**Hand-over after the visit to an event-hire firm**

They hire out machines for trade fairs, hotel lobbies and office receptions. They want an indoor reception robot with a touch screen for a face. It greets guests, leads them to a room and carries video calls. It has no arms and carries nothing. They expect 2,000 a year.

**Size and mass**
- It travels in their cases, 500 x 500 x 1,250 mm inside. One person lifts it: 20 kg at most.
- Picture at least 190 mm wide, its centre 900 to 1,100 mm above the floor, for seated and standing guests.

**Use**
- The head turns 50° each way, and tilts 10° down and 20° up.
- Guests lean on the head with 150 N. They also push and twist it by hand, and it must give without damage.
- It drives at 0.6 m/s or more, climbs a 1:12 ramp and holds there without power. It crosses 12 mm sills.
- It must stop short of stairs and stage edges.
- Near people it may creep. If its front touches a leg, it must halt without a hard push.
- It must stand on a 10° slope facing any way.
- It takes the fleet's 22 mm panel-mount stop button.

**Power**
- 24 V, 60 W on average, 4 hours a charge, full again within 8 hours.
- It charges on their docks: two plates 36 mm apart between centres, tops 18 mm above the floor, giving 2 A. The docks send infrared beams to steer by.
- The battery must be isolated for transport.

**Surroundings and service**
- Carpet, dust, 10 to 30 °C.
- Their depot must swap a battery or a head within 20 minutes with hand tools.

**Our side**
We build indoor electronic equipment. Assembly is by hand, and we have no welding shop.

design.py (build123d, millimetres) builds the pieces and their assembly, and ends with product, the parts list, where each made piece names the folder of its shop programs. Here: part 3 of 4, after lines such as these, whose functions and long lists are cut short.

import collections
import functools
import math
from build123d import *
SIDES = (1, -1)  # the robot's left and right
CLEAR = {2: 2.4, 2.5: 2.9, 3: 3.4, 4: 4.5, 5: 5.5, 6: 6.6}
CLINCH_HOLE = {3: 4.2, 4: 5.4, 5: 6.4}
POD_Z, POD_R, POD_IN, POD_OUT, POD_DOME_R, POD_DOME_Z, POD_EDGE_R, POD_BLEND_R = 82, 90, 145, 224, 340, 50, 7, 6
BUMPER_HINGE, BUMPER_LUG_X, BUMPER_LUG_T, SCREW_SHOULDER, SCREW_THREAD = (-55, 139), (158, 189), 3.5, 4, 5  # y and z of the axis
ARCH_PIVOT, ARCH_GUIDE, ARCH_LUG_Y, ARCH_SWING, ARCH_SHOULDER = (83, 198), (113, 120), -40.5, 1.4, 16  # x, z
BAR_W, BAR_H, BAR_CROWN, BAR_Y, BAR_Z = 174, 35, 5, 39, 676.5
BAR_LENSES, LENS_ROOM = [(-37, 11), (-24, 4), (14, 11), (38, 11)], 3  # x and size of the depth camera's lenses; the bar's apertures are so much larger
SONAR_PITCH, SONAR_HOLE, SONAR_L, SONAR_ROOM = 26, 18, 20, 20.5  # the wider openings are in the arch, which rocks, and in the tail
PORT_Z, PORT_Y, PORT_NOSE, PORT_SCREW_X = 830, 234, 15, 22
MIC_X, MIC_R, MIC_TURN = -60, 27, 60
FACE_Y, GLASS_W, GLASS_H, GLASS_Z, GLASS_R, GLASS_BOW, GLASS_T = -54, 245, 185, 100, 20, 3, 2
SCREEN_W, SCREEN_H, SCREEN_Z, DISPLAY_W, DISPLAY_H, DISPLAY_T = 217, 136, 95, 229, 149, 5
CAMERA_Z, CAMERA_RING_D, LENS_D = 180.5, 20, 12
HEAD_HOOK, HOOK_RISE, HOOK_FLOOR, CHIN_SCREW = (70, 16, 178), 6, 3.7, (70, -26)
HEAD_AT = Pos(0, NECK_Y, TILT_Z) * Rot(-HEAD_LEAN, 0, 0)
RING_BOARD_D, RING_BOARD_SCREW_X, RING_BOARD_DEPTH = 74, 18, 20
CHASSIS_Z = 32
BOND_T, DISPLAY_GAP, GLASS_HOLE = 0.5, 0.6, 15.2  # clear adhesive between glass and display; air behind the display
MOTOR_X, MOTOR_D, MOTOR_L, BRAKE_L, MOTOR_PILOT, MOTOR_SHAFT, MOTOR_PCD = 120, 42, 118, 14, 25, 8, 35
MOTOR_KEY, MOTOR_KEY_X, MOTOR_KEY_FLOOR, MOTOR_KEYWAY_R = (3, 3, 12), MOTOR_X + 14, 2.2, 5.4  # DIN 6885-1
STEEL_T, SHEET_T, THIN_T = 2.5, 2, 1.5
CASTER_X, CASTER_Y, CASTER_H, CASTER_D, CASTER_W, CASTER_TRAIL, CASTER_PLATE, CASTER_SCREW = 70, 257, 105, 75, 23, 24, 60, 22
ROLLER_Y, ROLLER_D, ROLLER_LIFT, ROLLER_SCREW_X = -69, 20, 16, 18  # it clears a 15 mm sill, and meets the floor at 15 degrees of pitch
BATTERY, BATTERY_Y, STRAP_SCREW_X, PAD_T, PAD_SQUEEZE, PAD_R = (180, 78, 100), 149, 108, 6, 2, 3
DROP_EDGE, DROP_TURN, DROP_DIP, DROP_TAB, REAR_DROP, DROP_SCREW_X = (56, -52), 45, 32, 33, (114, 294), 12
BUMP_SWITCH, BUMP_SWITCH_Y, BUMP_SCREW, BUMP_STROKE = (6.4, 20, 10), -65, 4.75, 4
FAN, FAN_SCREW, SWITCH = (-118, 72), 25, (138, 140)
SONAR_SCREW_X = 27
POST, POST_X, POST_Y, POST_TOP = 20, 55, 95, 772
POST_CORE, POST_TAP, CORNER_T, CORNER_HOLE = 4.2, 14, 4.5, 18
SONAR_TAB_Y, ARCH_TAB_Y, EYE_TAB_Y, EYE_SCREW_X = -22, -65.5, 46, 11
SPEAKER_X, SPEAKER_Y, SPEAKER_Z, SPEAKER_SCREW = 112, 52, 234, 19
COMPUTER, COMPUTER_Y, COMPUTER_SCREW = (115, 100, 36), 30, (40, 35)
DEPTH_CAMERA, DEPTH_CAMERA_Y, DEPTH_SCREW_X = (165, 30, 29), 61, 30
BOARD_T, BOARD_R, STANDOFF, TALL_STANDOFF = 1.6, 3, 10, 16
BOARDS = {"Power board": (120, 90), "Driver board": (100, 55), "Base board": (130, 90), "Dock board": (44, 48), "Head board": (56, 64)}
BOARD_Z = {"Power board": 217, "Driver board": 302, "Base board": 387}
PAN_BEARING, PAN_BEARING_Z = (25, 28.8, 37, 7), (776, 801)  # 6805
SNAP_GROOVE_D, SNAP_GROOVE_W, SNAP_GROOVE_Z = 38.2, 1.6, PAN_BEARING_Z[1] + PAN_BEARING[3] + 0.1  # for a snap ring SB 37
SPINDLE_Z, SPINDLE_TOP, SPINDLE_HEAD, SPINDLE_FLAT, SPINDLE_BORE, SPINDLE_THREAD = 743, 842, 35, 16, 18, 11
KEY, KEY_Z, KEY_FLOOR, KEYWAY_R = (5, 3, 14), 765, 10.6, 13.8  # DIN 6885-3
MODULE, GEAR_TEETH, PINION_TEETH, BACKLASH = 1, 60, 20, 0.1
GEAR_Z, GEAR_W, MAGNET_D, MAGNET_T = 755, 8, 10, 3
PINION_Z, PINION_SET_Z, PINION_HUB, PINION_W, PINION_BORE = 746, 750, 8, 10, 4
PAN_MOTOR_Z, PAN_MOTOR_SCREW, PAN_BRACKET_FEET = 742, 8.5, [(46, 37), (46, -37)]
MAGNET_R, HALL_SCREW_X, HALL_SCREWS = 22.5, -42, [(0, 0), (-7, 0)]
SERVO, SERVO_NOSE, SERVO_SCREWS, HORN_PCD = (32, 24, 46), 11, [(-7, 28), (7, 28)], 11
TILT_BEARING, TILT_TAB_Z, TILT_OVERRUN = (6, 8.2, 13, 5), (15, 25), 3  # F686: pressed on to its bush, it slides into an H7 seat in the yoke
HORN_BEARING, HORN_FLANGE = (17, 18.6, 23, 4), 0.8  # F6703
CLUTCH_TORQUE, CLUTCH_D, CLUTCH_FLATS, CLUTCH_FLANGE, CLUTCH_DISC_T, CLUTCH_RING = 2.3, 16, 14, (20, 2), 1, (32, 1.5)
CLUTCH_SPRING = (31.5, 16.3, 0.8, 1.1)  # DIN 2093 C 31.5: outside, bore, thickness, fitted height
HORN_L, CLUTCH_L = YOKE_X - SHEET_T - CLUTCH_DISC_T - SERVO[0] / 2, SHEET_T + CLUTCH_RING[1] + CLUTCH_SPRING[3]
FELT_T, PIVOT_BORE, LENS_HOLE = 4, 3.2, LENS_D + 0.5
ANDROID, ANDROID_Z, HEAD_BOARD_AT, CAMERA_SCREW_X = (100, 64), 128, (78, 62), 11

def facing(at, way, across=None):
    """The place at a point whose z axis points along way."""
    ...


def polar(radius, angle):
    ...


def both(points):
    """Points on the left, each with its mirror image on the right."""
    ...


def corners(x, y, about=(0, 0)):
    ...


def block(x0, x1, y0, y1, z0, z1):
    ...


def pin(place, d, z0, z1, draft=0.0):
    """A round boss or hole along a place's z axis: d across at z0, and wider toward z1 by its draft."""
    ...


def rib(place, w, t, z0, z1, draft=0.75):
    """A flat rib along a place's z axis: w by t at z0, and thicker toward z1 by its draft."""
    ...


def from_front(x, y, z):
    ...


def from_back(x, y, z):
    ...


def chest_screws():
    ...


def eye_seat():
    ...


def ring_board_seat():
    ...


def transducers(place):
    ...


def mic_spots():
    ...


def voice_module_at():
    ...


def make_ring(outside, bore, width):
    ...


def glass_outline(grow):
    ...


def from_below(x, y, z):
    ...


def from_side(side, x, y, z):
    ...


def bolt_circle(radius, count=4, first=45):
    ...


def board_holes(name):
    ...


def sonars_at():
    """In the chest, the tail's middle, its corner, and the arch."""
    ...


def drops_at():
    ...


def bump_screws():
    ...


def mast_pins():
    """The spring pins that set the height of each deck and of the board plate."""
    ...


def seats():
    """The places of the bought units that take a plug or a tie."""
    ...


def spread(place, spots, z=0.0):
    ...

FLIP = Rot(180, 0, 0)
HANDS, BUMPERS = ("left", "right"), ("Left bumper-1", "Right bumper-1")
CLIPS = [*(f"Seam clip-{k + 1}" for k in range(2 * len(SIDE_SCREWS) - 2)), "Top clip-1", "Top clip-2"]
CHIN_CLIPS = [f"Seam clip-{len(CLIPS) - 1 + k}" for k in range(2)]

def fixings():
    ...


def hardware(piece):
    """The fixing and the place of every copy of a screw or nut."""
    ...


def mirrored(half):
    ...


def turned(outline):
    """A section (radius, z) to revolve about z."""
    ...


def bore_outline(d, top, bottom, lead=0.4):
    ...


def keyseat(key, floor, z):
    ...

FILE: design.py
def gear_outline(teeth):
    """Involute teeth of 20 degrees, the first on +x."""
    pitch = MODULE * teeth / 2
    base, root, tip = pitch * math.cos(math.radians(20)), pitch - 1.25 * MODULE, pitch + MODULE
    involute = lambda r: math.degrees(math.tan(a := math.acos(min(base / r, 1))) - a)
    half = lambda r: math.degrees((math.pi * MODULE / 2 - BACKLASH) / (2 * pitch)) + involute(pitch) - involute(r)
    with BuildSketch() as outline:
        with BuildLine():
            for k in range(teeth):
                at = lambda r, side, step=0: polar(r, 360 * (k + step) / teeth + side * half(r))
                for side in SIDES:
                    ThreePointArc(at(max(base, root), side), at(pitch, side), at(tip, side))
                    if base > root:
                        Line(at(root, side), at(base, side))
                Line(at(tip, -1), at(tip, 1))
                Line(at(root, 1), at(root, -1, 1))
        make_face()
    return outline.sketch


def gear_hub_outline():
    top = PAN_BEARING_Z[0] - 0.5 - GEAR_Z
    return [(14.8, top), (16.3, top - 1.5), (16.3, GEAR_W)]


def make_pan_gear():
    hub = gear_hub_outline()
    with BuildPart() as gear:
        extrude(gear_outline(GEAR_TEETH), GEAR_W, dir=(0, 0, 1))
        revolve(turned([(0, hub[0][1]), *hub, (0, GEAR_W)]), Axis.Z)
        revolve(turned([(0, hub[0][1]), *bore_outline(PAN_BEARING[0] + 0.05, hub[0][1], 0), (0, 0)]), Axis.Z, mode=Mode.SUBTRACT)
        add([block(-KEY[0] / 2, KEY[0] / 2, 0, KEYWAY_R, 0, hub[0][1]), pin(Pos(-MAGNET_R, 0), 3, 0, GEAR_W)], mode=Mode.SUBTRACT)
    return gear.part


def pinion_hub_outline():
    return [(7.5, 0), (8, 0.5), (8, PINION_HUB)]

def make_pan_pinion():
    with BuildPart() as pinion:
        extrude(Pos(0, 0, PINION_HUB) * Rot(0, 0, 180 / PINION_TEETH) * gear_outline(PINION_TEETH), PINION_W, dir=(0, 0, 1))
        revolve(turned([(0, 0), *pinion_hub_outline(), (0, PINION_HUB)]), Axis.Z)
        Hole(PINION_BORE / 2)
        add(pin(from_back(0, 0, PINION_SET_Z - PINION_Z), 3, 0, 10), mode=Mode.SUBTRACT)
    return pinion.part


def pivot_outline():
    r = TILT_BEARING[0] / 2 + 0.002
    return [(r - 0.3, 7.5), (r, 7.2), (r, 1.5), (4, 1.5), (4, 0)]


def make_pivot_bush():
    with BuildPart() as bush:
        revolve(turned([(0, 7.5), *pivot_outline(), (0, 0)]), Axis.Z)
        Hole(PIVOT_BORE / 2)
    return bush.part


def clutch_hub_outline():
    (flange, t), r = CLUTCH_FLANGE, CLUTCH_D / 2 - 0.025  # it turns in the yoke's reamed bore when the clutch slips
    return [(r - 0.3, t + CLUTCH_L), (r, t + CLUTCH_L - 0.3), (r, t), (flange / 2, t), (flange / 2, 0)]


def make_clutch_hub():
    """Screwed down solid on the horn: its length sets the disc spring's height, on the flat top of its curve."""
    top = CLUTCH_FLANGE[1] + CLUTCH_L
    with BuildPart() as hub:
        revolve(turned([(0, top), *clutch_hub_outline(), (0, 0)]), Axis.Z)
        add([block(s * CLUTCH_FLATS / 2, s * CLUTCH_D, -CLUTCH_D, CLUTCH_D, CLUTCH_FLANGE[1] + CLUTCH_SPRING[2] / 2, top) for s in SIDES], mode=Mode.SUBTRACT)
        with Locations(*bolt_circle(HORN_PCD / 2)):
            Hole(PIVOT_BORE / 2)
    return hub.part


def camera_ring_outline():
    return [(7.2, 3), (7.5, 2.7), (7.5, 1.2), (CAMERA_RING_D / 2, 1.2), (CAMERA_RING_D / 2, 0)]


def make_camera_ring():
    with BuildPart() as ring:
        revolve(turned([(0, 3), *camera_ring_outline(), (0, 0)]), Axis.Z)
        Hole(LENS_HOLE / 2)
    return ring.part


# ======== Bought pieces

def make_screw(standard, d, length):
    head_d, head_h = {"ISO7380": (1.9 * d if d < 6 else 10.5, 0.55 * d), "ISO4762": (1.5 * d + 1, d), "ISO7045": (2 * d, 0.8 * d), "ISO10642": (2.24 * d, 0), "ISO4026": (d, 0)}[standard]
    r, h = head_d / 2, head_h
    head = {"ISO7380": [(d / 2, 0), (r, 0), (r, 0.15 * h), (0.8 * r, 0.65 * h), (0.42 * r, h)], "ISO4762": [(d / 2, 0), (r, 0), (r, 0.9 * h), (0.9 * r, h)],
            "ISO7045": [(d / 2, 0), (r, 0), (r, 0.45 * h), (0.6 * r, h)], "ISO10642": [(d / 2, d / 2 - r), (r, 0)], "ISO4026": [(r, 0)]}[standard]
    with BuildPart() as screw:
        revolve(turned([(0, -length), (0.38 * d, -length), (d / 2, 0.12 * d - length), *head, (0, h)]), Axis.Z)
        with BuildSketch(Plane.XY.offset(h)):
            if standard == "ISO7045":
                Rectangle(d, d / 4)
                Rectangle(d / 4, d)
            else:
                RegularPolygon({"ISO4026": d / 2, "ISO4762": d - 1}.get(standard, {3: 2, 4: 2.5, 5: 3, 6: 4}[d]) / 2, 6, major_radius=False)
        extrude(amount=-0.4 * d, mode=Mode.SUBTRACT)
    return screw.part


def make_nut(d, flats, height):
    with BuildPart() as nut:
        with BuildSketch():
            RegularPolygon(flats / 2, 6, major_radius=False)
            Circle(d / 2, mode=Mode.SUBTRACT)
        extrude(amount=height)
    return nut.part


def make_round(*outline):
    with BuildPart() as piece:
        revolve(turned(outline), Axis.Z)
    return piece.part


def make_rod(d, length):
    return make_round((0, 0), (d / 2 - 0.2, 0), (d / 2, 0.2), (d / 2, length - 0.2), (d / 2 - 0.2, length), (0, length))


def make_press_nut(d):
    r, h = {3: (3.15, 1.5), 4: (3.95, 2), 5: (4.35, 2)}[d]
    return make_round((d / 2, -0.9), (CLINCH_HOLE[d] / 2, -0.9), (CLINCH_HOLE[d] / 2, 0), (r, 0), (r, h), (d / 2, h))


def make_insert(d, length):
    return make_round((d / 2, 0), (d / 2, -length), (d / 2 + 0.5, -length), (d / 2 + 0.5, 0))


def make_slot_nut():
    with BuildPart() as nut:
        extrude(Pos(0, -2) * turned(mirrored([(2.9, -1), (2.9, 0), (5, 0), (5, 1.6), (3.4, 3.2)])), 7, both=True)
        with Locations((0, -6, 3)):
            Sphere(1.7)  # sprung: it keeps the nut where it is put
        Hole(2.5)
    return nut.part


def raceway(r, w):
    """Where the balls, drawn as a ridge of the outer ring, run in the inner ring."""
    return [(r, 0.3 * w), (r - 0.4, 0.4 * w), (r - 0.4, 0.6 * w), (r, 0.7 * w)]


def make_inner_ring(bearing):
    bore, inner, _, w = bearing
    return make_round((bore / 2, 0), (inner / 2, 0), *raceway(inner / 2, w), (inner / 2, w), (bore / 2, w))


def make_outer_ring(bearing, flange=0):
    _, inner, outside, w = bearing
    r, seal = outside / 2, inner / 8 + 3 * outside / 8
    rim = [(r + flange, 0), (r + flange, flange), (r, flange)] if flange else [(r, 0)]
    return make_round((inner / 2 + 0.03, 0.3), (seal, 0.3), (seal, 0), *rim, (r, w), (seal, w), (seal, w - 0.3), (inner / 2 + 0.03, w - 0.3), *raceway(inner / 2 + 0.03, w)[::-1])


@functools.cache
def tapped():
    """The tapped holes of bought units: size, depth and the places of their mouths."""
    top, bottom = lambda spots, z=0: spread(Pos(), spots, z), lambda spots: [from_below(x, y, 0) for x, y in spots]
    return {
        "Drive motor": [(4, 8, top(bolt_circle(MOTOR_PCD / 2)))], "Pan motor": [(3, 5, top([(0, s * PAN_MOTOR_SCREW) for s in SIDES]))],
        "Sonar": [(3, 7, top(both([(SONAR_SCREW_X, 0)])))], "Drop sensor": [(3, 7, bottom(both([(DROP_SCREW_X, 0)])))],
        "Computer": [(3, 6, bottom(corners(*COMPUTER_SCREW)))], "Depth camera": [(3, 6, bottom(both([(DEPTH_SCREW_X, 0)])))],
        "Presence sensor": [(3, 6, bottom(both([(EYE_SCREW_X, 0)])))], "Speaker": [(3, 6, bottom(both([(SPEAKER_SCREW, 0)])))],
        "Home sensor": [(3, 7, top(HALL_SCREWS))], "Head camera": [(2, 4.5, top(both([(CAMERA_SCREW_X, 0)])))],
        "Bump switch": [(2, BUMP_SWITCH[0], [from_side(1, BUMP_SWITCH[0] / 2, z - POD_Z, BUMP_SWITCH_Y - y) for y, z in bump_screws()])],
        "Servo horn": [(3, HORN_L + 0.9, top(bolt_circle(HORN_PCD / 2), HORN_L))],
        "Tilt servo": [(2.5, 5, [from_side(s, SERVO[0] / 2, y, z) for s in SIDES for y, z in SERVO_SCREWS]), (3, 8, [from_side(-1, SERVO[0] / 2, 0, 0)])]}


def tap(name):
    add([pin(p, d, 0, -depth) for d, depth, mouths in tapped()[name] for p in mouths], mode=Mode.SUBTRACT)


# The sockets of bought units: plug, the middle of the mouth, the way out, the way of the row
SOCKETS = {
    "Drive motor": {"lead": ("JST XH 8", (0, 23, 8 - MOTOR_L), (0, 1, 0), (1, 0, 0))},
    "Pan motor": {"lead": ("JST PH 6", (0, 0, -68), (0, 0, -1), (1, 0, 0))},
    "Battery": {"lead": ("XT30", (-62, 29, BATTERY[2] + 2), (0, 0, 1), (1, 0, 0)), "thermistor": ("JST PH 2", (-10, 29, BATTERY[2] + 2), (0, 0, 1), (1, 0, 0))},
    "Sonar": {"lead": ("JST PH 4", (0, 3, -12), (0, 0, -1), (1, 0, 0))},
    "Drop sensor": {"lead": ("JST PH 3", (0, 0, 12), (0, 0, 1), (1, 0, 0))},
    "Bump switch": {"lead": ("JST PH 2", (0, 0, -14), (0, 0, -1), (0, 1, 0))},
    "Power button": {"lead": ("JST PH 2", (0, 0, -17), (0, 0, -1), (1, 0, 0))},
    "Presence sensor": {"lead": ("JST PH 3", (0, -10, 10), (0, -1, 0), (1, 0, 0))},
    "Home sensor": {"lead": ("JST PH 3", (-13, 0, -8), (0, 0, -1), (0, 1, 0))},
    "Speaker": {"lead": ("JST PH 2", (0, 27, 6), (0, 1, 0), (1, 0, 0))},
    "Depth camera": {"usb": ("USB-C", (0, DEPTH_CAMERA[1] / 2 + 1, 14), (0, 1, 0), (1, 0, 0))},
    "Computer": {"supply": ("barrel", (-COMPUTER[0] / 2 - 1, 30, 20), (-1, 0, 0), (0, 1, 0)),
                 "usb 1": ("USB-A", (-COMPUTER[0] / 2 - 1, -25, 20), (-1, 0, 0), (0, 1, 0)),
                 "usb 2": ("USB-A", (COMPUTER[0] / 2 + 1, -25, 20), (1, 0, 0), (0, 1, 0)),
                 "serial": ("JST PH 3", (COMPUTER[0] / 2 + 1, 30, 20), (1, 0, 0), (0, 1, 0))},
    "Voice module": {"usb": ("JST PH 4", (0, 12, -8), (0, 0, -1), (1, 0, 0)), "speakers": ("JST XH 4", (-14, 0, -8), (0, 0, -1), (0, 1, 0))},
    "Stop switch": {"lead": ("JST XH 4", (0, 0, -26), (0, 0, -1), (1, 0, 0))},
    "Service port": {"lead": ("JST PH 5", (0, 0, -19), (0, 0, -1), (1, 0, 0))},
    "Tilt servo": {"lead": ("JST EH 3", (0, SERVO[1] / 2 + 1, 28), (0, 1, 0), (1, 0, 0))},
    "Display": {"lead": ("FFC 30", (-80, ANDROID_Z - SCREEN_Z, -5), (0, 0, -1), (0, 1, 0)), "touch": ("JST GH 6", (-80, 0, -5), (0, 0, -1), (0, 1, 0))},
    "Head camera": {"lead": ("JST GH 4", (0, 0, -7), (0, 0, -1), (1, 0, 0))},
    "Head computer": {"display": ("FFC 30", (40, 0, 6), (0, 0, 1), (0, 1, 0)), "camera": ("JST GH 4", (0, 25, 6), (0, 0, 1), (1, 0, 0)),
                      "link": ("JST PH 8", (-40, 0, 8), (0, 0, 1), (0, 1, 0)), "touch": ("JST GH 6", (32, -23, 6), (0, 0, 1), (0, 1, 0))}}
PLUGS = {"JST XH 8": (22.3, 5.7, 5), "JST XH 4": (12.3, 5.7, 5), "JST PH 8": (17.8, 4.5, 4.5), "JST PH 6": (13.8, 4.5, 4.5), "JST PH 5": (11.8, 4.5, 4.5), "JST PH 4": (9.8, 4.5, 4.5),
         "JST PH 3": (7.8, 4.5, 4.5), "JST PH 2": (5.8, 4.5, 4.5), "JST GH 6": (8.7, 4.2, 3), "JST GH 4": (6.2, 4.2, 3), "JST EH 3": (9.5, 3.8, 4.5), "XT30": (10.2, 5.2, 6),
         "USB-A": (12, 4.5, 12), "USB-C": (8.3, 2.5, 6.5), "barrel": (5.5, 5.5, 9.5), "FFC 30": (15.5, 0.6, 3)}  # across, thick, deep


def add_sockets(name):
    for plug, at, out, row in SOCKETS[name].values():
        w, t, deep = PLUGS[plug]
        add(rib(facing(at, out, row), w + 1.6, t + 1.6, 0, -deep - 2.5, 0))
        add(rib(facing(at, out, row), w + 0.3, t + 0.3, 0, -deep, 0), mode=Mode.SUBTRACT)


def case(w, h, depth, radius):
    """The body of a unit, standing on z = 0."""
    with BuildSketch() as outline:
        RectangleRounded(w, h, radius)
    extrude(outline.sketch, depth)


def make_gearmotor(name, d, box, length, pilot, shaft, brake=0):
    with BuildPart() as motor:
        revolve(turned([(0, -6), (shaft / 2 + 0.03, -6), (shaft / 2 + 0.03, 2), (pilot / 2 - 0.02, 2), (pilot / 2 - 0.02, 0), (d / 2, 0), (d / 2, -box), (d / 2 - 1, -box),
                        (d / 2 - 1, 12 - length), (d / 2 - 0.5, 12 - length), (d / 2 - 0.5, -length), (0, -length)]), Axis.Z)
        if brake:
            add(pin(Pos(0, 0, 12 - length), d, 0, brake))
        tap(name)
        add_sockets(name)
    return motor.part


def make_motor_shaft(d, length, keyed=False):
    with BuildPart() as shaft:
        add(Pos(0, 0, -5.95) * make_rod(d - 0.02, length + 5.95))
        add(keyseat(MOTOR_KEY, MOTOR_KEY_FLOOR, MOTOR_KEY_X - MOTOR_X) if keyed else block(-d, d, d / 2 - 0.5, d, 4, length), mode=Mode.SUBTRACT)
    return shaft.part


def make_caster_plate():
    with BuildPart() as plate:
        case(CASTER_PLATE, CASTER_PLATE, -2, 5)
        revolve(turned([(0, -2), (19, -2), (19, -6), (4, -6), (4, -9.2), (10, -9.2), (10, -11), (0, -11)]), Axis.Z)
        with Locations(*corners(CASTER_SCREW, CASTER_SCREW)):
            Hole(CLEAR[5] / 2)
    return plate.part


def make_caster_fork():
    axle, inside = (CASTER_TRAIL, CASTER_D / 2 - CASTER_H), CASTER_W / 2 + 0.2
    with BuildPart() as fork:
        add(Pos(0, 0, -9.1) * make_ring(44, 8.2, 3))
        with BuildSketch(Plane.YZ.offset(inside), Plane.YZ.offset(-inside - 2)):
            Polygon((-15, -9), (axle[0] - 8, axle[1] - 7), (axle[0] + 8, axle[1] - 7), (axle[0] + 8, axle[1] + 7), (16, -9), align=None)
        extrude(amount=2)
        add(pin(from_side(1, 0, *axle), 6, -inside - 2.5, inside + 2.5))
    return fork.part


def make_small_wheel(d, width, bore):
    r, w = d / 2, width / 2
    return make_round((bore / 2, -w), (r - 3, -w), (r, 3 - w), (r, w - 3), (r - 3, w), (bore / 2, w))


def make_roller_fork():
    axle = ROLLER_LIFT + ROLLER_D / 2 - CHASSIS_Z
    with BuildPart() as fork:
        case(2 * ROLLER_SCREW_X + 12, ROLLER_D + 8, -2, 3)
        add(block(-6.2, 6.2, -ROLLER_D / 2, ROLLER_D / 2, -2, 0), mode=Mode.SUBTRACT)
        with Locations(*both([(ROLLER_SCREW_X, 0)])):
            Hole(CLEAR[4] / 2)
        add([*(block(s * 6.2, s * 8, -6, 6, -2, axle - 4) for s in SIDES), pin(from_side(1, 0, 0, axle), 4, -9, 9)])
    return fork.part


def make_battery():
    with BuildPart() as battery:
        case(*BATTERY, 6)
        add_sockets("Battery")
    return battery.part


def make_corner_bracket():
    with BuildPart() as bracket:
        with BuildSketch(Plane.YZ):
            Polygon((0, 0), (0, 28), (-CORNER_T, 28), (-28, CORNER_T), (-28, 0), align=None)
        extrude(amount=POST / 2, both=True)
        add(block(-7.5, 7.5, -30, -CORNER_T, CORNER_T, 30), mode=Mode.SUBTRACT)
        add([pin(Pos(0, -CORNER_HOLE), CLEAR[5], 0, 5), pin(from_front(0, 0, CORNER_HOLE), CLEAR[5], 0, 5)], mode=Mode.SUBTRACT)
    return bracket.part


def make_tie_mount():
    with BuildPart() as mount:
        case(13, 13, 1.2, 1.5)
        add(block(-2, 2, -4, 4, 1, 3.8) - block(-3, 3, -2.2, 2.2, 1, 2.8))
    return mount.part


def make_fan():
    with BuildPart() as fan:
        case(60, 60, 15, 4)
        add(make_ring(57, 26, 15), mode=Mode.SUBTRACT)
        add([Rot(0, 0, 90 * k) * block(12, 29.5, -1.5, 1.5, 0, 2) for k in range(4)])
        add([Rot(0, 0, 360 * k / 7) * Pos(0, 0, 8.5) * Rot(40, 0, 0) * block(10, 27, -7, 7, -0.5, 0.5) for k in range(7)])
        with Locations(*corners(FAN_SCREW, FAN_SCREW)):
            Hole(CLEAR[4] / 2)
    return fan.part


def make_main_switch():
    with BuildPart() as switch:
        add([block(-10.5, 10.5, -7.5, 7.5, 0, 2), block(-9.5, 9.5, -6.35, 6.35, -11, 0), *(block(s * 3.1, s * 3.9, -2.4, 2.4, -17, -11) for s in SIDES)])
        extrude(turned([(-8, 2), (8, 2), (8, 5), (-8, 3)]), 5, both=True)
        for s in SIDES:
            extrude(turned([(s * 9.5, -STEEL_T - 0.05), (s * 10.1, -STEEL_T - 0.05), (s * 9.5, -8)]), 2, both=True)
    return switch.part


def make_power_button():
    with BuildPart() as button:
        revolve(turned([(0, -16), (6, -16), (6, 0), (7.5, 0), (7.5, 7), (4.05, 7), (4.05, -2), (0, -2)]), Axis.Z)
        add_sockets("Power button")
    return button.part


def make_button_cap():
    return make_round((0, 0), (4, 0), (4, 9), (7.2, 9), (7.2, 15), (6, 16), (0, 16.5))


def make_bump_switch():
    w, h, deep = BUMP_SWITCH
    with BuildPart() as switch:
        case(w, h, -deep, 0.5)
        add(pin(Pos(), 3.1, 0, -2 - BUMP_STROKE), mode=Mode.SUBTRACT)
        add_sockets("Bump switch")
        tap("Bump switch")
    return switch.part


def make_bump_plunger():
    return make_round((0, -2), (1.5, -2), (1.5, BUMP_STROKE + 0.8), (1.3, BUMP_STROKE + 1), (0, BUMP_STROKE + 1))


def make_clutch_spring():
    outside, bore, t, high = CLUTCH_SPRING
    return make_round((outside / 2, 0), (outside / 2, t), (bore / 2 + 0.5, high), (bore / 2, high), (bore / 2, high - t), (outside / 2 - 0.5, 0))


def make_sonar():
    with BuildPart() as sonar:
        case(62, 22, -10, 2)
        for p in transducers(Pos()):
            add(pin(p, SONAR_HOLE - 0.8, 0, SONAR_L))  # a 16 mm transducer in its rubber sleeve
            add(pin(p, 14, SONAR_L - 1, SONAR_L), mode=Mode.SUBTRACT)
        tap("Sonar")
        add_sockets("Sonar")
    return sonar.part


def make_drop_sensor():
    with BuildPart() as sensor:
        case(32, 12, 10, 2)
        add([pin(Pos(s * 3, 0), 5, 0, -2) for s in SIDES])
        tap("Drop sensor")
        add_sockets("Drop sensor")
    return sensor.part


def make_presence_sensor():
    with BuildPart() as sensor:
        case(32, 16, 20, 2)
        add(pin(Pos(), 10, 20, 26, -15))
        tap("Presence sensor")
        add_sockets("Presence sensor")
    return sensor.part


def make_home_sensor():
    with BuildPart() as sensor:
        add([block(-16, 8, -4, 4, -7.5, 0), block(8, -HALL_SCREW_X - MAGNET_R + 2.5, -4, 4, -4.5, 0)])
        tap("Home sensor")
        add_sockets("Home sensor")
    return sensor.part


def make_depth_camera():
    w, deep, h = DEPTH_CAMERA
    with BuildPart() as camera:
        case(w, deep, h, 6)
        for x, d in BAR_LENSES:
            lens = from_front(x, BAR_Y + 1 - DEPTH_CAMERA_Y, h / 2)
            add(pin(lens, d, 0, -deep / 2))
            add(pin(lens, 0.7 * d, 0, -0.8, -45), mode=Mode.SUBTRACT)
        tap("Depth camera")
        add_sockets("Depth camera")
    return camera.part


def make_computer():
    with BuildPart() as computer:
        case(*COMPUTER, 8)
        add([block(-35, 35, y, y + 3, COMPUTER[2] - 2, COMPUTER[2]) for y in range(-30, 30, 7)], mode=Mode.SUBTRACT)
        add([pin(Pos(s * 46, -30, COMPUTER[2]), 9, 0, 60, -1) for s in SIDES])  # its two aerials
        tap("Computer")
        add_sockets("Computer")
    return computer.part


def make_speaker():
    with BuildPart() as speaker:
        case(50, 50, 18, 6)
        revolve(turned([(0, 15), (7, 13), (21, 18), (0, 18)]), Axis.Z, mode=Mode.SUBTRACT)
        tap("Speaker")
        add_sockets("Speaker")
    return speaker.part


def make_voice_module():
    with BuildPart() as module:
        with BuildSketch():
            RectangleRounded(48, 48, 5, rotation=MIC_TURN - 45)
        extrude(amount=-4)
        add([pin(p, 2, 0, -1) for p in spread(Pos(), mic_spots())], mode=Mode.SUBTRACT)
        add_sockets("Voice module")
    return module.part


def make_stop_switch():
    with BuildPart() as switch:
        revolve(turned([(0, -26), (11, -26), (11, 0), (14, 0), (14, 5), (6.05, 5), (6.05, -6), (0, -6)]), Axis.Z)
        add_sockets("Stop switch")
    return switch.part


def make_stop_mushroom():
    return make_round((0, -2), (6, -2), (6, 9), (17, 9), (17, 15), (15.5, 17.5), (9, 19.5), (0, 20))


def make_service_port():
    with BuildPart() as port:
        case(2 * PORT_SCREW_X + 10, 11, -3, 3)
        add([block(-17, 17, -6, 6, -18, 0), block(-3.2, 11.2, -3.7, 3.7, 0, PORT_NOSE), block(-15.2, -6.8, -1.7, 1.7, 0, PORT_NOSE)])
        add([block(-2.3, 10.3, -2.6, 2.6, PORT_NOSE - 10, PORT_NOSE), block(-14.5, -7.5, -1, 1, PORT_NOSE - 5, PORT_NOSE)], mode=Mode.SUBTRACT)  # USB-A and micro USB, level with the skin
        with Locations(*both([(PORT_SCREW_X, 0)])):
            Hole(CLEAR[3] / 2)
        add_sockets("Service port")
    return port.part


def make_spindle_nut():
    with BuildPart() as nut:
        add([make_ring(39, 25, 7.5), make_ring(33, 25, 10.5)])
        add([Rot(0, 0, 90 * k) * block(17, 20, -2.5, 2.5, 0, 8) for k in range(4)], mode=Mode.SUBTRACT)
    return nut.part


def make_key(key):
    with BuildPart() as piece:
        with BuildSketch():
            SlotOverall(key[2], key[0], rotation=90)
        extrude(amount=key[1])
    return piece.part


def make_snap_ring():
    with BuildPart() as ring:
        add(make_ring(SNAP_GROOVE_D, SNAP_GROOVE_D - 4.6, 1.5))
        add(block(-4, 4, 0, 25, 0, 2), mode=Mode.SUBTRACT)
    return ring.part


def make_home_magnet():
    return make_round((1.7, 0), (MAGNET_D / 2, 0), (MAGNET_D / 2, MAGNET_T), (3.36, MAGNET_T), (1.7, MAGNET_T - 1.66))


def make_shoulder_screw(length):
    with BuildPart() as screw:
        add(make_round((0, -SCREW_THREAD), (1.5, -SCREW_THREAD), (1.5, 0), (2, 0), (2, length), (3.3, length), (3.5, length + 0.2), (3.5, length + 3), (0, length + 3)))
        with BuildSketch(Plane.XY.offset(length + 3)):
            RegularPolygon(1, 6, major_radius=False)
        extrude(amount=-1.6, mode=Mode.SUBTRACT)
    return screw.part


def make_tilt_servo():
    w, deep, h = SERVO
    with BuildPart() as servo:
        add(block(-w / 2, w / 2, -deep / 2, deep / 2, -SERVO_NOSE, h - SERVO_NOSE))
        fillet(servo.edges().filter_by(Axis.X).group_by(Axis.Z)[0], 8)
        add([pin(from_side(1, w / 2, 0, 0), 8.1, 0, -4), block(w / 2 - 1, w, -deep, deep, -SERVO_NOSE, 14)], mode=Mode.SUBTRACT)
        tap("Tilt servo")
        add_sockets("Tilt servo")
    return servo.part


def make_servo_horn():
    with BuildPart() as horn:
        revolve(turned([(0, -3.95), (4, -3.95), (4, -0.9), (HORN_BEARING[0] / 2, -0.9), (HORN_BEARING[0] / 2, HORN_L - 0.3), (HORN_BEARING[0] / 2 - 0.3, HORN_L), (0, HORN_L)]), Axis.Z)
        tap("Servo horn")
    return horn.part


def make_display():
    with BuildPart() as display:
        case(DISPLAY_W, DISPLAY_H, DISPLAY_T, 1)
        case(SCREEN_W, SCREEN_H, DISPLAY_T + BOND_T, 1)  # the clear adhesive, which leaves no air behind the touch sensor
        add_sockets("Display")
    return display.part


def make_face_glass():
    """The touch sensor is laminated to its back, 2 mm from the finger; the sensor's tail folds round the display to the controller behind it."""
    with BuildPart() as glass:
        with BuildSketch():
            add(Face(glass_outline(0)))
            with Locations((0, CAMERA_Z - GLASS_Z)):
                Circle(GLASS_HOLE / 2, mode=Mode.SUBTRACT)
        extrude(amount=GLASS_T)
    return glass.part


def make_head_camera():
    with BuildPart() as camera:
        case(30, 16, -5, 2)
        revolve(turned([(0, 0), (LENS_D / 2, 0), (LENS_D / 2, 9), (4, 9), (3, 8), (0, 8.5)]), Axis.Z)
        tap("Head camera")
        add_sockets("Head camera")
    return camera.part


def make_head_computer():
    with BuildPart() as computer:
        case(*ANDROID, BOARD_T, 3)
        with Locations(*board_holes("Head computer")):
            Hole(1.6)
        add([block(-18, 18, -22, 12, BOARD_T, 5), *(block(x, x + 1, -22, 12, 5, 13) for x in range(-18, 18, 5))])
        add_sockets("Head computer")
    return computer.part


# ======== Circuit boards, bare

POWER_LINK = "+12V +12V_DRIVE GND GND STOP RUN VBAT"
SENSE_LINK = "VMON VDOCK NTC KEY HOLD CHARGE_PULSE NAV_ON - -"
DRIVE_SUPPLY = "VM +12V_DRIVE BRAKE GND"
DRIVER_LINK = "+3V3 GND L_IN1 L_IN2 L_A L_B R_IN1 R_IN2 R_A R_B"
NECK_SUPPLY, NECK_SIGNALS = "+12V_HEAD +12V_DRIVE GND", "SERVO CANH CANL"
DOCK_LINK = "+3V3 GND IR1 IR2 IR3"
CONNECTORS = {  # JST series, place and turn on the board, and the net of each pin
    "Power board": {
        "J1": ("VH", (40, -36, 0), "BAT GND"), "J2": ("VH", (-40, -36, 0), "+24V - FUSED"), "J3": ("PH", (-10, -38, 0), "BUTTON - GND"), "J4": ("XH", (-22, -38, 0), "DOCK GND GND"),
        "J5": ("PH", (54, -28, 90), "+12V_FAN GND"), "J6": ("XH", (54, -15, 90), "+12V_NAV - GND"), "J7": ("XH", (54, 2, 90), "LOOP COIL STOP GND"),
        "J8": ("XH", (54, 23, 90), POWER_LINK), "J9": ("VH", (0, 37, 0), DRIVE_SUPPLY),
        "J11": ("PH", (2, -38, 0), "NTC - - GND"), "J12": ("PH", (38, 39, 0), SENSE_LINK)},
    "Driver board": {
        "J1": ("VH", (0, -19, 0), DRIVE_SUPPLY), "J2": ("PH", (0, 21, 0), DRIVER_LINK),
        "J3": ("XH", (-44, 0, 90), "L_M1 L_M2 +3V3 GND L_A L_B +12V_DRIVE BRAKE"), "J4": ("XH", (44, 0, 90), "R_M1 R_M2 +3V3 GND R_A R_B +12V_DRIVE BRAKE")},
    "Base board": {
        "J1": ("XH", (59, -20, 90), POWER_LINK), "J2": ("PH", (0, -36, 0), DRIVER_LINK), "J3": ("PH", (-38, -39, 0), " ".join(f"+5V GND DROP{k}" for k in range(1, 5))),
        "J4": ("PH", (-59, -24, 90), "+5V TRIG1 ECHO2 GND +5V TRIG2 ECHO3 GND"), "J5": ("PH", (-59, -4, 90), DOCK_LINK), "J6": ("PH", (-59, 11, 90), "GND TX RX"),
        "J7": ("PH", (-8, 39, 0), "+5V TRIG1 ECHO1 GND +5V GND PRESENCE"), "J8": ("PH", (-36, 39, 0), "P_M1 P_M2 +3V3 GND P_A P_B +5V GND HOME +12V_RING RING"),
        "J9": ("XH", (36, 38, 0), f"{NECK_SUPPLY} {NECK_SIGNALS}"), "J10": ("PH", (-48, -19, 90), "+5V TRIG2 ECHO4 GND BUMP1 GND BUMP2 GND BUMP3 NOSE NOSE GND -"),
        "J11": ("PH", (59, 2, 90), SENSE_LINK)},
    "Dock board": {"J1": ("PH", (0, 17, 0), DOCK_LINK)},
    "Ring board": {"J1": ("PH", (0, -12, 0), "+12V_RING RING")},
    "Head board": {
        "J1": ("XH", (21, -10, 90), NECK_SUPPLY), "J2": ("PH", (22, 12, 90), "GND +12V_DRIVE SERVO"), "J3": ("PH", (0, 26, 0), "+5V +5V GND GND CANH CANL USB_DM USB_DP"),
        "J4": ("PH", (6, -26, 0), f"+5V_USB USB_DM USB_DP GND {NECK_SIGNALS}")}}


def bare_board(name):
    with BuildPart() as board:
        with BuildSketch():
            RectangleRounded(*BOARDS[name], BOARD_R)
            with Locations(*board_holes(name)):
                Circle(1.6, mode=Mode.SUBTRACT)
        extrude(amount=BOARD_T)
    return board.part


def make_power_board():
    return bare_board("Power board")


def make_driver_board():
    return bare_board("Driver board")


def make_base_board():
    return bare_board("Base board")


def make_dock_board():
    return bare_board("Dock board")


def make_head_board():
    return bare_board("Head board")


def make_ring_board():
    with BuildPart() as board:
        with BuildSketch():
            Circle(RING_BOARD_D / 2)
            with Locations(*both([(RING_BOARD_SCREW_X, 0)])):
                Circle(1.6, mode=Mode.SUBTRACT)
        extrude(amount=BOARD_T)
    return board.part


# ======== The product's lists

WHITE, BLACK, ALU, SHEET, STEEL = "#f1f1f4 plastic", "#0c0c0e plastic", "aluminium 6061-T6", "aluminium 5052-H32", "structural steel S355"
MADE = {  # material, finish
    **dict.fromkeys(["Front shell", "Rear shell", "Chest panel", "Left bumper", "Right bumper", "Collar", "Neck cover", "Head rim", "Head back"], ("ABS", WHITE)),
    "Arch panel": ("PC", BLACK), "Bar window": ("acrylic", BLACK), "Small window": ("acrylic", BLACK), "Light ring": ("acrylic", "#edf0f8 plastic"),  # black grades that pass infrared; opal
    **dict.fromkeys(["Chassis", "Caster bridge"], (STEEL, "black paint")), **dict.fromkeys(["Shoulder plate", "Yoke"], (STEEL, "zinc steel")),
    **dict.fromkeys(["Left head bracket", "Right head bracket"], ("high-strength steel S500MC", "zinc steel")),  # one stop tab alone may see 390 MPa
    **dict.fromkeys(["Battery tray", "Battery strap", "Dock hood"], ("steel DC01", "black paint")),
    **dict.fromkeys(["Lower deck", "Middle deck", "Upper deck", "Board plate", "Pan motor bracket", "Display carrier", "Bearing cap"], (SHEET, "aluminium")),
    **dict.fromkeys(["Drive housing", "Motor flange", "Pan housing", "Pan spacer", "Spindle", "Neck tube", "Head brace", "Camera ring"], (ALU, "aluminium")),
    **dict.fromkeys(["Seam clip", "Top clip"], ("galvanised steel DX51D", "zinc steel")),
    "Mast post": ("aluminium 6063-T6", "aluminium"), "Axle": ("steel C45", "blackened steel"), "Hub sleeve": ("free-cutting steel 11SMnPb30", "blackened steel"),
    **dict.fromkeys(["Axle spacer", "Pivot bush"], ("stainless steel 303", "stainless steel")),
    "Wheel hub": ("PA6-GF30", "dark grey plastic"), "Tyre": ("TPU", "black rubber"), "Pan gear": ("acetal (POM)", "white plastic"), "Pan pinion": ("brass C360", "brass"),
    "Contact block": ("bakelite", "black plastic"), "Charge contact": ("phosphor bronze", "nickel"), "Bumper spring": ("spring steel", "spring steel"),
    **dict.fromkeys(["Battery pad", "Mic gasket", "Display gasket"], ("foam", "black foam")), "Friction washer": ("felt", "grey felt"),
    **dict.fromkeys([*BOARDS, "Ring board"], ("FR4", "green plastic")),
    "Arch spring": ("spring steel", "spring steel"), "Sill skid": ("acetal (POM)", "black plastic"),
    "Clutch hub": ("free-cutting steel 11SMnPb30", "blackened steel"), **dict.fromkeys(["Clutch disc", "Clutch ring"], ("phosphor bronze", "bronze"))}
SCREWS = {f"{name} M{d}x{length}": (standard, d, length) for name, standard, sizes in [
    ("Screw", "ISO7380", [(3, 6), (3, 8), (3, 10), (3, 12), (3, 16), (4, 8), (4, 10), (4, 16), (4, 20), (5, 8), (5, 10), (5, 12), (6, 12)]),
    ("Screw", "ISO7045", [(2, 5), (2, 8), (2.5, 6)]), ("Cap screw", "ISO4762", [(4, 12), (5, 8)]), ("Countersunk screw", "ISO10642", [(3, 8), (3, 10)]),
    ("Set screw", "ISO4026", [(3, 6), (5, 5)])] for d, length in sizes}
STANDARD = {
    "Press nut M3": "CLINCH M3", "Press nut M4": "CLINCH M4", "Press nut M5": "CLINCH M5", "Standoff M3x10": "STANDOFF M3x10", "Standoff M3x16": "STANDOFF M3x16",
    "Stud M3x10": "STUD M3x10", "Insert M3x4": "INSERT M3x4", "Insert M4x6": "INSERT M4x6", "Nut M4": "ISO4032 M4", "Terminal nut": "ISO4032 M4",
    "Lock nut M3": "ISO10511 M3", "Stop washer": "ISO7089 M5",
    "Axle bearing inner": "BEARING 6001", "Axle bearing outer": "BEARING 6001", "Pan bearing inner": "BEARING 6805", "Pan bearing outer": "BEARING 6805"}
DRIVE_MOTOR = "DC motor 42 mm, 24 V 35 W, with planetary gearbox 30:1, 100 rpm, keyed shaft, spring-applied brake (0.05 N m, 12 V coil of 0.17 A) and magnetic encoder"
PAN_MOTOR = "DC motor 25 mm, 12 V 3 W, with gearbox 100:1, 45 rpm, and magnetic encoder"
TILT_SERVO = "bus servo 12 V, metal gears 250:1, 2.9 N m, 12-bit encoder"
TOUCH_DISPLAY = "10.1 inch display 1280 x 800, 3 W, optically bonded to a toughened 2 mm cover glass with capacitive touch sensor"
CASTER = f"swivel castor {CASTER_D} mm"
STOP_BUTTON = "emergency stop button 22 mm, 2 NC, 24 V 3 A, twist release"
POWER_BUTTON, BUMPER_SWITCH = "momentary push button 12 mm, 24 V 0.1 A", "plunger microswitch, 1 NC, 1 N, trips at 1 mm of 4, 24 V 0.1 A"
UNITS = {  # what is bought, finish, grams
    "Drive motor": (DRIVE_MOTOR, "zinc steel", 690), "Drive motor shaft": (DRIVE_MOTOR, "steel", 12),
    "Pan motor": (PAN_MOTOR, "zinc steel", 100), "Pan motor shaft": (PAN_MOTOR, "steel", 2),
    "Tilt servo": (TILT_SERVO, "black plastic", 70), "Servo horn": (TILT_SERVO, "aluminium", 4),
    "Tilt bearing inner": ("flanged ball bearing F686ZZ 6x13x5", "steel", 1), "Tilt bearing outer": ("flanged ball bearing F686ZZ 6x13x5", "steel", 2),
    "Horn bearing inner": ("flanged ball bearing F6703ZZ 17x23x4", "steel", 1.5), "Horn bearing outer": ("flanged ball bearing F6703ZZ 17x23x4", "steel", 3),
    "Caster plate": (CASTER, "zinc steel", 75), "Caster fork": (CASTER, "zinc steel", 85), "Caster wheel": (CASTER, "grey rubber", 70),
    "Roller fork": ("recessed fixed castor 20 mm", "blackened steel", 20), "Roller": ("recessed fixed castor 20 mm", "black plastic", 5),
    "Battery": ("lithium-ion battery pack 24 V 12 Ah with protection board and thermistor", "#24508f plastic", 2300),
    "Corner bracket": ("cast corner bracket 28 x 28 for 20 mm profile", "aluminium", 14), "Slot nut M5": ("slot nut M5 with spring ball, for slot 6", "zinc steel", 3),
    "Fan": ("fan 60 x 15, 12 V 1.2 W", "black plastic", 35), "Main switch": ("snap-in rocker switch 21 x 15, 24 V 16 A", "black plastic", 5),
    "Power button": (POWER_BUTTON, "black plastic", 6), "Button cap": (POWER_BUTTON, BLACK, 1), "Button nut": ("panel nut M12x0.75", "nickel", 1.5),
    "Bump switch": (BUMPER_SWITCH, "black plastic", 2), "Bump plunger": (BUMPER_SWITCH, "red plastic", 0.1),
    "Clutch spring": ("disc spring DIN 2093 C 31.5 x 16.3 x 0.8, 1.85 free", "spring steel", 3.6),
    "Sonar": ("ultrasonic ranger 40 kHz, 5 V 0.08 W", BLACK, 22), "Drop sensor": ("infrared cliff sensor, ranging 2 to 50 cm, 5 V 0.1 W, analogue output", "black plastic", 6),
    "Presence sensor": ("infrared presence sensor 5 V 0.05 W", "black plastic", 10), "Home sensor": ("Hall sensor 5 V 0.02 W", "black plastic", 4),
    "Depth camera": ("structured-light depth camera, USB, 5 V 2.4 W", "black plastic", 260),
    "Computer": ("navigation computer 12 V 15 W, with fan and two aerials", "dark grey paint", 560), "Speaker": ("boxed loudspeaker 50 mm, 8 ohm 2 W", "black plastic", 65),
    "Voice module": ("five-microphone array with USB codec and amplifier, 5 V 2.5 W", "green plastic", 16),
    "Stop switch": (STOP_BUTTON, "black plastic", 25), "Stop mushroom": (STOP_BUTTON, "#b3140f plastic", 10),
    "Stop nut": ("panel nut M22x1", "black plastic", 2), "Stop legend": ("yellow backing disc for a 22 mm stop button", "#e3a814 plastic", 2),
    "Service port": ("panel-mount USB-A and micro USB socket", BLACK, 14),
    "Spindle nut": ("self-locking shaft nut GUK M25x1.5 with nylon insert", "zinc steel", 42), "Key": ("parallel key DIN 6885-3 A 5x3x14", "steel", 1.5),
    "Motor key": ("parallel key DIN 6885-1 A 3x3x12", "steel", 0.8), "Wheel key": ("parallel key DIN 6885-1 A 4x4x14", "steel", 1.7),
    "Mast pin": ("spring pin ISO 8752 3x18", "spring steel", 0.7),
    "Wave washer": ("wave spring washer 25 x 29 x 0.3, 1.6 free", "spring steel", 0.4),  # drawn flat at its fitted height
    "Axle wave washer": ("wave spring washer 21 x 27 x 0.4, 2.5 free", "spring steel", 0.7),  # drawn flat at its fitted height
    "Snap ring": ("snap ring for bores SB 37", "spring steel", 3), "Home magnet": ("countersunk neodymium magnet 10 x 3 for M3", "nickel", 1.4),
    "Shoulder screw M3": ("shoulder screw M3, shoulder 4 x 4", "blackened steel", 1.5), "Bumper screw M3": ("shoulder screw M3, shoulder 4 x 6", "blackened steel", 1.7),
    "Arch screw M3": (f"shoulder screw M3, shoulder 4 x {ARCH_SHOULDER}", "blackened steel", 2.7),
    "Tie mount": ("self-adhesive cable tie mount 13 x 13", "white plastic", 0.3), "Wheel washer": ("large washer ISO 7093 M6", "zinc steel", 3),
    "Display": (TOUCH_DISPLAY, "#dcecf8 plastic", 160), "Face glass": (TOUCH_DISPLAY, "clear", 220),
    "Head camera": ("camera module 2 MP, USB, 5 V 0.7 W", "#24242c plastic", 8), "Head computer": ("Android computer board with CAN port, quad core, 5 V 7 W", "#1d4f7a plastic", 75)}


def thread(male, d, pitch, start, end):
    return {"male": male, "d": d, "pitch": pitch, "from": start, "to": end}


def piece_list():
    pieces = {name: {"folder": name.lower().replace(" ", "_"), "material": m, "finish": f} for name, (m, f) in MADE.items()}
    pieces |= {name: {"bought": "{} M{}x{}".format(*row), "finish": "blackened steel"} for name, row in SCREWS.items()}
    pieces |= {name: {"bought": what} for name, what in STANDARD.items()}
    pieces |= {name: {"bought": what, "finish": finish, "grams": grams} for name, (what, finish, grams) in UNITS.items()}
    pieces["Face glass"]["material"] = "glass"
    pieces["Snap ring"]["flexible"] = True
    for name, holes in tapped().items():
        pieces[name]["threads"] = [thread(False, d, {2: 0.4, 2.5: 0.45, 3: 0.5, 4: 0.7}[d], p.position, (p * Pos(0, 0, -depth)).position) for d, depth, mouths in holes for p in mouths]
    for name, male, d, pitch, z0, z1 in [("Slot nut M5", False, 5, 0.8, -1, 3.2), ("Spindle nut", False, 25, 1.5, 0, 7), ("Spindle", True, 25, 1.5, 0, SPINDLE_THREAD),
                                         ("Stop switch", True, 22, 1, 0, -26), ("Stop nut", False, 22, 1, 0, 5), ("Power button", True, 12, 0.75, 0, -16), ("Button nut", False, 12, 0.75, 0, 3),
                                         *((f"{kind} screw M3", True, 3, 0.5, 0, -SCREW_THREAD) for kind in ("Shoulder", "Bumper", "Arch"))]:
        pieces[name]["threads"] = [thread(male, d, pitch, [0, 0, z0], [0, 0, z1])]
    return pieces


def copies(piece, key):
    return [f"{piece}-{k}" for k, (owner, _) in enumerate(hardware(piece), 1) if owner == key] if piece else []


def fixed_by(*keys):
    """The copies of the screws and nuts of these fixings."""
    return [c for key in keys for piece in (fixings()[key].screw, fixings()[key].nut) for c in copies(piece, key)]

MIC_GASKETS = [f"Mic gasket-{k + 1}" for k in range(len(mic_spots()))]
UP, DOWN, FRONT, BACK, LEFT, RIGHT = (0, 0, 1), (0, 0, -1), (0, -1, 0), (0, 1, 0), (1, 0, 0), (-1, 0, 0)


def axis_of(place):
    return tuple(round(v, 4) + 0.0 for v in Plane(place).z_dir)


def put(names, way=None, travel=40):
    return {"put": names.split(", "), **({"from": way, "travel": travel} if way else {})}


def fit(key, piece, turn=Pos()):
    """The steps that bring a fixing's screws or nuts along their axes."""
    ways = collections.defaultdict(list)
    for name, p in zip(copies(piece, key), fixings()[key].places):
        ways[axis_of(p * turn)].append(name)
    return [put(", ".join(names), way, SCREWS.get(piece, (0, 0, 8))[2] + 4) for way, names in ways.items()]


def screw(*keys):
    return [step for key in keys for step in fit(key, fixings()[key].screw)]


def prepared(host):
    """A piece with the nuts, studs, standoffs and inserts that are pressed into it."""
    return [put(host), *(step for key, f in fixings().items() if f.host == host for step in fit(key, f.nut, Pos() if "Insert" in f.nut else FLIP))]


def group(name, steps, way, travel):
    return [{"group": name, "steps": steps}, put("@" + name, way, travel)]


def drive_steps(k):
    out, inward, first, second = (LEFT, RIGHT)[k - 1], (RIGHT, LEFT)[k - 1], 2 * k - 1, 2 * k
    bearing = lambda n: put(f"Axle bearing outer-{n}, Axle bearing inner-{n}", out, 60)
    motor = [put(f"Drive motor-{k}, Drive motor shaft-{k}"), put(f"Motor flange-{k}", out), *screw(f"motor {k}"), put(f"Motor key-{k}", UP, 10)]
    return group(f"drive {k}", [
        put(f"Drive housing-{k}"), put(f"Axle wave washer-{k}", out), bearing(first), put(f"Axle-{k}", inward, 85), put(f"Axle spacer-{first}", out, 55), bearing(second),
        put(f"Bearing cap-{k}", out), *screw(f"cap {k}"), put(f"Bump switch-{k}, Bump plunger-{k}", inward), *screw(f"bump switch {k}"),
        *group(f"motor {k}", motor, inward, 40), *screw(f"coupling {k}", f"flange {k}"), put(f"Axle spacer-{second}", out), put(f"Wheel key-{k}", UP, 10),
        *group(f"wheel {k}", [put(f"Hub sleeve-{k}"), put(f"Wheel hub-{k}", out), put(f"Tyre-{k}", out)], out, 40), put(f"Wheel washer-{k}", out), *screw(f"wheel {k}")], UP, 120)


def order():
    face, nape = axis_of(HEAD_AT * from_front(0, 0, 0)), axis_of(HEAD_AT * from_back(0, 0, 0))
    clips = lambda names, way: [step for clip in names for step in group(clip.lower().replace("-", " "), prepared(clip), way, 40)]
    bumper = lambda k: [*group(f"{HANDS[k - 1]} bumper", [*prepared(BUMPERS[k - 1]), put(f"Bumper spring-{k}", BACK)], FRONT, 40), *screw(f"bumper {k}", f"bumper stop {k}")]
    chest = [
        *prepared("Chest panel-1"), put("Bar window-1", FRONT), put("Small window-1", axis_of(eye_seat())), put("Collar-1", UP),
        *(put(name, axis_of(ring_board_seat() * FLIP)) for name in ("Light ring-1", "Ring board-1")), *screw("ring board"),
        *group("microphones", [put("Voice module-1"), put(", ".join(MIC_GASKETS), axis_of(voice_module_at()))], axis_of(voice_module_at() * FLIP), 40)]
    servo = [
        put("Left head bracket-1"), put("Horn bearing outer-1, Horn bearing inner-1", RIGHT), put("Tilt servo-1, Servo horn-1", RIGHT), put("Right head bracket-1", RIGHT),
        put("Head brace-1", nape), *screw("brace 1", "brace 2", "servo 1", "servo 2"), put("Friction washer-1", RIGHT), put("Clutch disc-1", LEFT)]
    screen = [put("Face glass-1"), put("Display gasket-1", nape), put("Display-1", nape)]  # bonded in the supplier's clean room
    tail = [
        *prepared("Caster bridge-1"), put("Tie mount-1, Tie mount-2", UP), put("Drop sensor-3, Drop sensor-4", UP), *screw("rear drops"),
        put("Power button-1, Button cap-1", BACK), put("Button nut-1", FRONT, 18), *(put(f"Sonar-{k}", axis_of(sonars_at()[k - 1] * FLIP), 25) for k in (2, 3)), *screw("tail sonars"),
        *(put(f"Caster plate-{k}, Caster fork-{k}, Caster wheel-{k}", DOWN) for k in (1, 2)), *screw("caster")]
    pan_unit = [
        *prepared("Shoulder plate-1"), put("Pan housing-1", UP), *screw("pan housing"), put("Pan bearing outer-1, Pan bearing inner-1", UP), put("Pan spacer-1", UP),
        put("Pan bearing outer-2, Pan bearing inner-2", UP), put("Snap ring-1", UP), put("Home sensor-1", DOWN), *screw("home sensor"),
        *group("spindle", [put("Spindle-1"), put("Stop washer-1", FRONT), *screw("pan stop")], UP, 90),
        put("Wave washer-1", DOWN), put("Key-1", BACK), *group("gear", [put("Pan gear-1"), put("Home magnet-1", UP), *screw("magnet")], DOWN, 40), put("Spindle nut-1", DOWN, 20),
        *group("pan drive", [put("Pan motor bracket-1"), put("Pan motor-1, Pan motor shaft-1", DOWN), *screw("pan motor"), put("Pan pinion-1", UP), *screw("pinion")], DOWN, 30),
        *screw("pan bracket")]
    head = [
        put("Neck tube-1"), put("Yoke-1", UP), *screw("yoke"), *group("servo", servo, UP, 50),
        *group("clutch", [put("Clutch hub-1"), put("Clutch spring-1", RIGHT), put("Clutch ring-1", RIGHT)], LEFT, 20), *screw("horn"),
        *group("pivot", [put("Tilt bearing outer-1, Tilt bearing inner-1"), put("Pivot bush-1", RIGHT)], RIGHT, 40), *screw("pivot"),
        *group("carrier", [*prepared("Display carrier-1"), put("Head board-1, Head camera-1, Tie mount-3", nape), *screw("Head board", "head camera")], face, 40),
        *screw("studs"), put("Head computer-1", nape), *screw("Head computer"),
        put("Neck cover-1", FRONT), put("Neck cover-2", BACK), *screw("neck cover 1", "neck cover 2"),
        *group("face", [*prepared("Head rim-1"), *group("screen", screen, face, 40), put("Camera ring-1", face)], face, 90), *screw("rim"),
        {"group": "head back", "steps": [*prepared("Head back-1"), *clips(CHIN_CLIPS, face), *screw("chin clips", "hooks")]},
        {"put": ["@head back"], "path": [Vector(axis_of(HEAD_AT)) * HOOK_RISE, Vector(nape) * 90]}, *screw(*CHIN_CLIPS)]
    return [
        # the base
        *prepared("Chassis-1"), *drive_steps(1), *drive_steps(2), *screw("housings"),
        put("Sill skid-1", DOWN), *screw("skid"), *group("tail", tail, UP, 120), *screw("bridge"), put("Roller fork-1, Roller-1", DOWN), *screw("roller"),
        *(put(f"Bump switch-{k}, Bump plunger-{k}", UP) for k in (3, 4)), *screw("nose switches"),
        *group("contacts", [put("Contact block-1"), put("Charge contact-1, Charge contact-2", DOWN), *screw("contacts", "contact heels"),
                            *fit("contacts", "Nut M4", FLIP), *fit("contact heels", "Lock nut M3", FLIP)], DOWN, 30),
        *screw("contact block", "earth"), put("Terminal nut-1, Terminal nut-2", UP, 12), put("Main switch-1", DOWN), put("Fan-1", UP), *screw("fan"),
        # the mast
        put("Mast post-1, Mast post-2", UP), *screw("mast foot"),
        *(put(", ".join(copies("Slot nut M5", key)), UP, POST_TOP) for key in ("corner post", "lower deck", "middle deck", "upper deck", "plate 1", "plate 2")),
        put("Corner bracket-1, Corner bracket-2", UP), *screw("corner foot", "corner post"),
        *(put(f"Mast pin-{k + 1}, Mast pin-{k + 2}", axis_of(mast_pins()[k] * FLIP), 25) for k in range(0, len(mast_pins()), 2)),
        *group("lower deck", [*prepared("Lower deck-1"), put("Speaker-1", LEFT), put("Speaker-2", RIGHT), *screw("speaker 1", "speaker 2"), put("Sonar-4", BACK, 25), *screw("arch sonar"),
                              *(put(f"Drop sensor-{k}", axis_of(drops_at()[k - 1]), 12) for k in (1, 2)), *screw("front drops"),
                              put("Computer-1", UP), *screw("computer"), put("Dock board-1", DOWN), put("Dock hood-1", DOWN), *screw("Dock board")], FRONT, 60), *screw("lower deck"),
        *group("middle deck", [put("Middle deck-1"), put("Sonar-1", BACK), *screw("front sonar")], FRONT, 40), *screw("middle deck"),
        *group("upper deck", [put("Upper deck-1"), put("Presence sensor-1", FRONT), *screw("presence sensor"), put("Depth camera-1", UP), *screw("depth camera")], FRONT, 40),
        *screw("upper deck"),
        *group("boards", [*prepared("Board plate-1"), put("Power board-1, Driver board-1, Base board-1", BACK), *screw(*BOARD_Z)], BACK, 40), *screw("plate 1", "plate 2"),
        *({"put": [name], "path": [(0, 0, lift), (0, 36, 0), (0, 0, 120)]} for name, lift in (("Battery tray-1", 85), ("Battery-1", 21))),
        {"group": "strap", "steps": [put("Battery strap-1"), put("Battery pad-1", DOWN)]}, {"put": ["@strap"], "path": [(0, 0, 10), (0, 7, 0), (0, 0, 100), (0, 60, 0)]}, *screw("battery"),
        # the pan unit, built and set on the bench
        *group("pan unit", pan_unit, UP, 110), *screw("mast top"),
        # the front
        *group("front", [*prepared("Front shell-1"), put("Arch panel-1", BACK, 70), *screw("arch pivots"), put("Arch spring-1, Arch spring-2", BACK), *screw("arch guides"),
                         *bumper(1), *bumper(2),
                         *group("chest", chest, axis_of(chest_screws()[0]), 40), *screw("chest"), *clips(CLIPS, BACK), *screw("clips")], FRONT, 400), *screw("front shell", "skirt"),
        # the head, built and wired on the bench, and plugged on to the spindle
        *group("head", head, UP, 60), *screw("neck tube"),
        # the back
        *group("back", [*prepared("Rear shell-1"), put("Stop legend-1", BACK), put("Stop switch-1, Stop mushroom-1", BACK, 60), put("Stop nut-1", FRONT),
                        put("Service port-1", FRONT), *screw("port")], BACK, 400), *screw(*CLIPS, "back top", "tail")]


def bodies():
    named = lambda text, k=1: [f"{n}-{k}" if "-" not in n else n for n in text.split(", ")]
    table = {"base": ["Chassis-1"]}
    for k, hand in enumerate(HANDS, 1):
        table |= {
            f"{hand} wheel": named("Drive motor shaft, Motor key, Axle, Wheel key, Hub sleeve, Wheel hub, Tyre, Wheel washer", k)
            + [c for n in (2 * k - 1, 2 * k) for c in named("Axle bearing inner, Axle spacer", n)] + fixed_by(f"coupling {k}", f"wheel {k}"),
            f"{hand} caster fork": named("Caster fork", k), f"{hand} caster wheel": named("Caster wheel", k),
            f"{hand} bumper": [BUMPERS[k - 1], *fixed_by(f"bumper {k}", f"bumper stop {k}")],
            f"{hand} plunger": named("Bump plunger", k), f"{hand} nose plunger": named("Bump plunger", k + 2)}
    return table | {
        "nose bumper": ["Arch panel-1"],
        "roller": ["Roller-1"], "stop button": ["Stop mushroom-1"], "power button": ["Button cap-1"], "pinion": named("Pan motor shaft, Pan pinion") + fixed_by("pinion"),
        "neck": named("Spindle, Neck tube, Pan gear, Key, Stop washer, Home magnet, Wave washer, Spindle nut, Pan bearing inner-1, Pan bearing inner-2, Yoke, Servo horn, "
                      "Clutch disc, Clutch ring, Clutch spring, Clutch hub, Horn bearing inner, Tilt bearing outer, Neck cover-1, Neck cover-2")
        + fixed_by("magnet", "pan stop", "neck tube", "yoke", "horn", "neck cover 1", "neck cover 2"),
        "head": named("Tilt servo, Left head bracket, Right head bracket, Head brace, Friction washer, Pivot bush, Tilt bearing inner, Horn bearing outer, Display carrier, Display, "
                      "Display gasket, Head computer, Head board, Head camera, Head rim, Head back, Face glass, Camera ring, Tie mount-3")
        + CHIN_CLIPS + fixed_by("servo 1", "servo 2", "brace 1", "brace 2", "pivot", "studs", "Head board", "Head computer", "head camera", "rim", "hooks", "chin clips", *CHIN_CLIPS)}


def joins():
    pairs = lambda how, *names: [[f"{a}-1", f"{b}-1", how] for a, b in names]
    return [
        *([c, f.host, "press"] for key, f in fixings().items() if f.host for c in copies(f.nut, key)),  # clinched into sheet, or knurled and heat-set in plastic
        *([f"Axle bearing inner-{n}", f"Axle-{(n + 1) // 2}", "press"] for n in range(1, 5)),
        *([f"Mast pin-{n + 1}", f"Mast post-{n % 2 + 1}", "press"] for n in range(len(mast_pins()))),
        *([f"Pan bearing outer-{n}", "Pan housing-1", "press"] for n in (1, 2)),
        *([f"{outer}-{k}", f"{inner}-{k}", "overmould"] for k in (1, 2) for outer, inner in (("Tyre", "Wheel hub"), ("Wheel hub", "Hub sleeve"))),
        *pairs("press", ("Tilt bearing inner", "Pivot bush"), ("Horn bearing outer", "Left head bracket"), ("Horn bearing inner", "Servo horn")),
        *pairs("glue", *((n, "Chest panel") for n in ("Bar window", "Small window", "Light ring", "Collar")), ("Battery pad", "Battery strap"),
               ("Friction washer", "Right head bracket"), ("Display", "Face glass"), *(("Display gasket", n) for n in ("Face glass", "Head rim")), ("Camera ring", "Face glass")),
        *([gasket, other, "glue"] for gasket in MIC_GASKETS for other in ("Chest panel-1", "Voice module-1")),
        *([f"Tie mount-{k}", base, "glue"] for k, base in enumerate(("Caster bridge-1", "Caster bridge-1", "Display carrier-1"), 1)),
        *pairs("snap", ("Main switch", "Chassis"))]


def hinge(name, on, moves, at, axis, **more):
    return {"name": name, "type": "hinge", "on": on, "moves": moves, "at": at, "axis": axis, **more}


def button(name, place, stroke):
    return {"name": name, "type": "slide", "on": "base", "moves": name, "at": place.position, "axis": axis_of(place * FLIP), "range": [0, stroke]}


# ======== Wiring
# Rails   24 V, 10 A: pack, blade fuse, and the main switch, which isolates it for shipping and service.
#         24 V, 2 A: dock contacts, diode, charger, 3 A fuse, main switch, pack. The charger steps up and down, and is off unless the controller, which reads the dock's voltage
#         and the pack's thermistor, keeps pulsing it. On the dock it turns off drives, navigation computer and head, which leaves 44 W: at 90% efficiency the pack fills in 7.3 h.
#         24 V, 7 A: soft start, stop relay, driver board, wheel motors; the controller reads this rail back.
#         12 V, 3 A, which the controller switches: navigation computer, and the fan on a fuse of its own.
#         12 V, 5 A: base board, light ring and, through a load switch, the head, on a 2 A fuse; pan motor, tilt servo and wheel brakes on a 2 A fuse and the relay's second pole.
#         5 V, 3 A on the base board (sensors, and 3.3 V for controller and encoders) and on the head board (computer, display, voice module).
#         Resettable fuses guard the thin leads to the sensors, the light ring and the voice module. One wire ties the chassis to ground.
# Drives  wheel motors, 1.5 A, 3.5 A peak: a bridge each on the driver board; encoders in the same motor cables, and on by the driver link.
#         wheel brakes, 0.17 A each, released only while the relay is in and the stop button out: drive supply, driver board, motor cables.
#         pan motor, 0.3 A, limited to 0.64 A, its encoder and home sensor: base board, left mast loom.
#         tilt servo, 0.6 A, 2 A peak: base board, right mast loom, neck loom, head board, servo lead.
# Inputs  stop button: one contact in the relay's coil and the gate drives of soft start and brakes, one to the controller; right mast loom.
#         power button: button lead. It starts the main 12 V converter, as does the dock; the controller holds it on, and lets go once the computers have shut down.
#         front sonar and presence sensor: left mast loom. Drop sensors, bump switches, arch and tail sonars and dock receivers: floor loom.
#         cameras: USB. Touch sensor: touch lead.

COLOURS = ("white", "yellow", "green", "blue", "violet", "grey", "brown", "orange")


def header(board, ref, **more):
    return {"board": f"{board} board-1", "ref": ref, **more}


def socket(piece, name="lead", copy=1, **more):
    (plug, at, out, row), place = SOCKETS[piece][name], seats()[piece][copy - 1]
    mouth = Plane(place * facing(at, out, row))
    return {"on": f"{piece}-{copy}", "by": plug, "at": mouth.origin, "out": mouth.z_dir, "row": mouth.x_dir, **more}


def terminal(copy, by, at, out, row, **more):
    return {"on": copy, "by": by, "at": at, "out": out, "row": row, **more}


def tie(copy, at, along):
    return {"tie": copy, "at": at, "along": along}


def on_mount(k):
    place = Plane(seats()["Tie mount"][k - 1] * Pos(0, 0, 6))
    return tie(f"Tie mount-{k}", place.origin, place.y_dir)


def stuck(copy, at, along):
    return {"by": "tape", "on": copy, "at": at, "along": along}
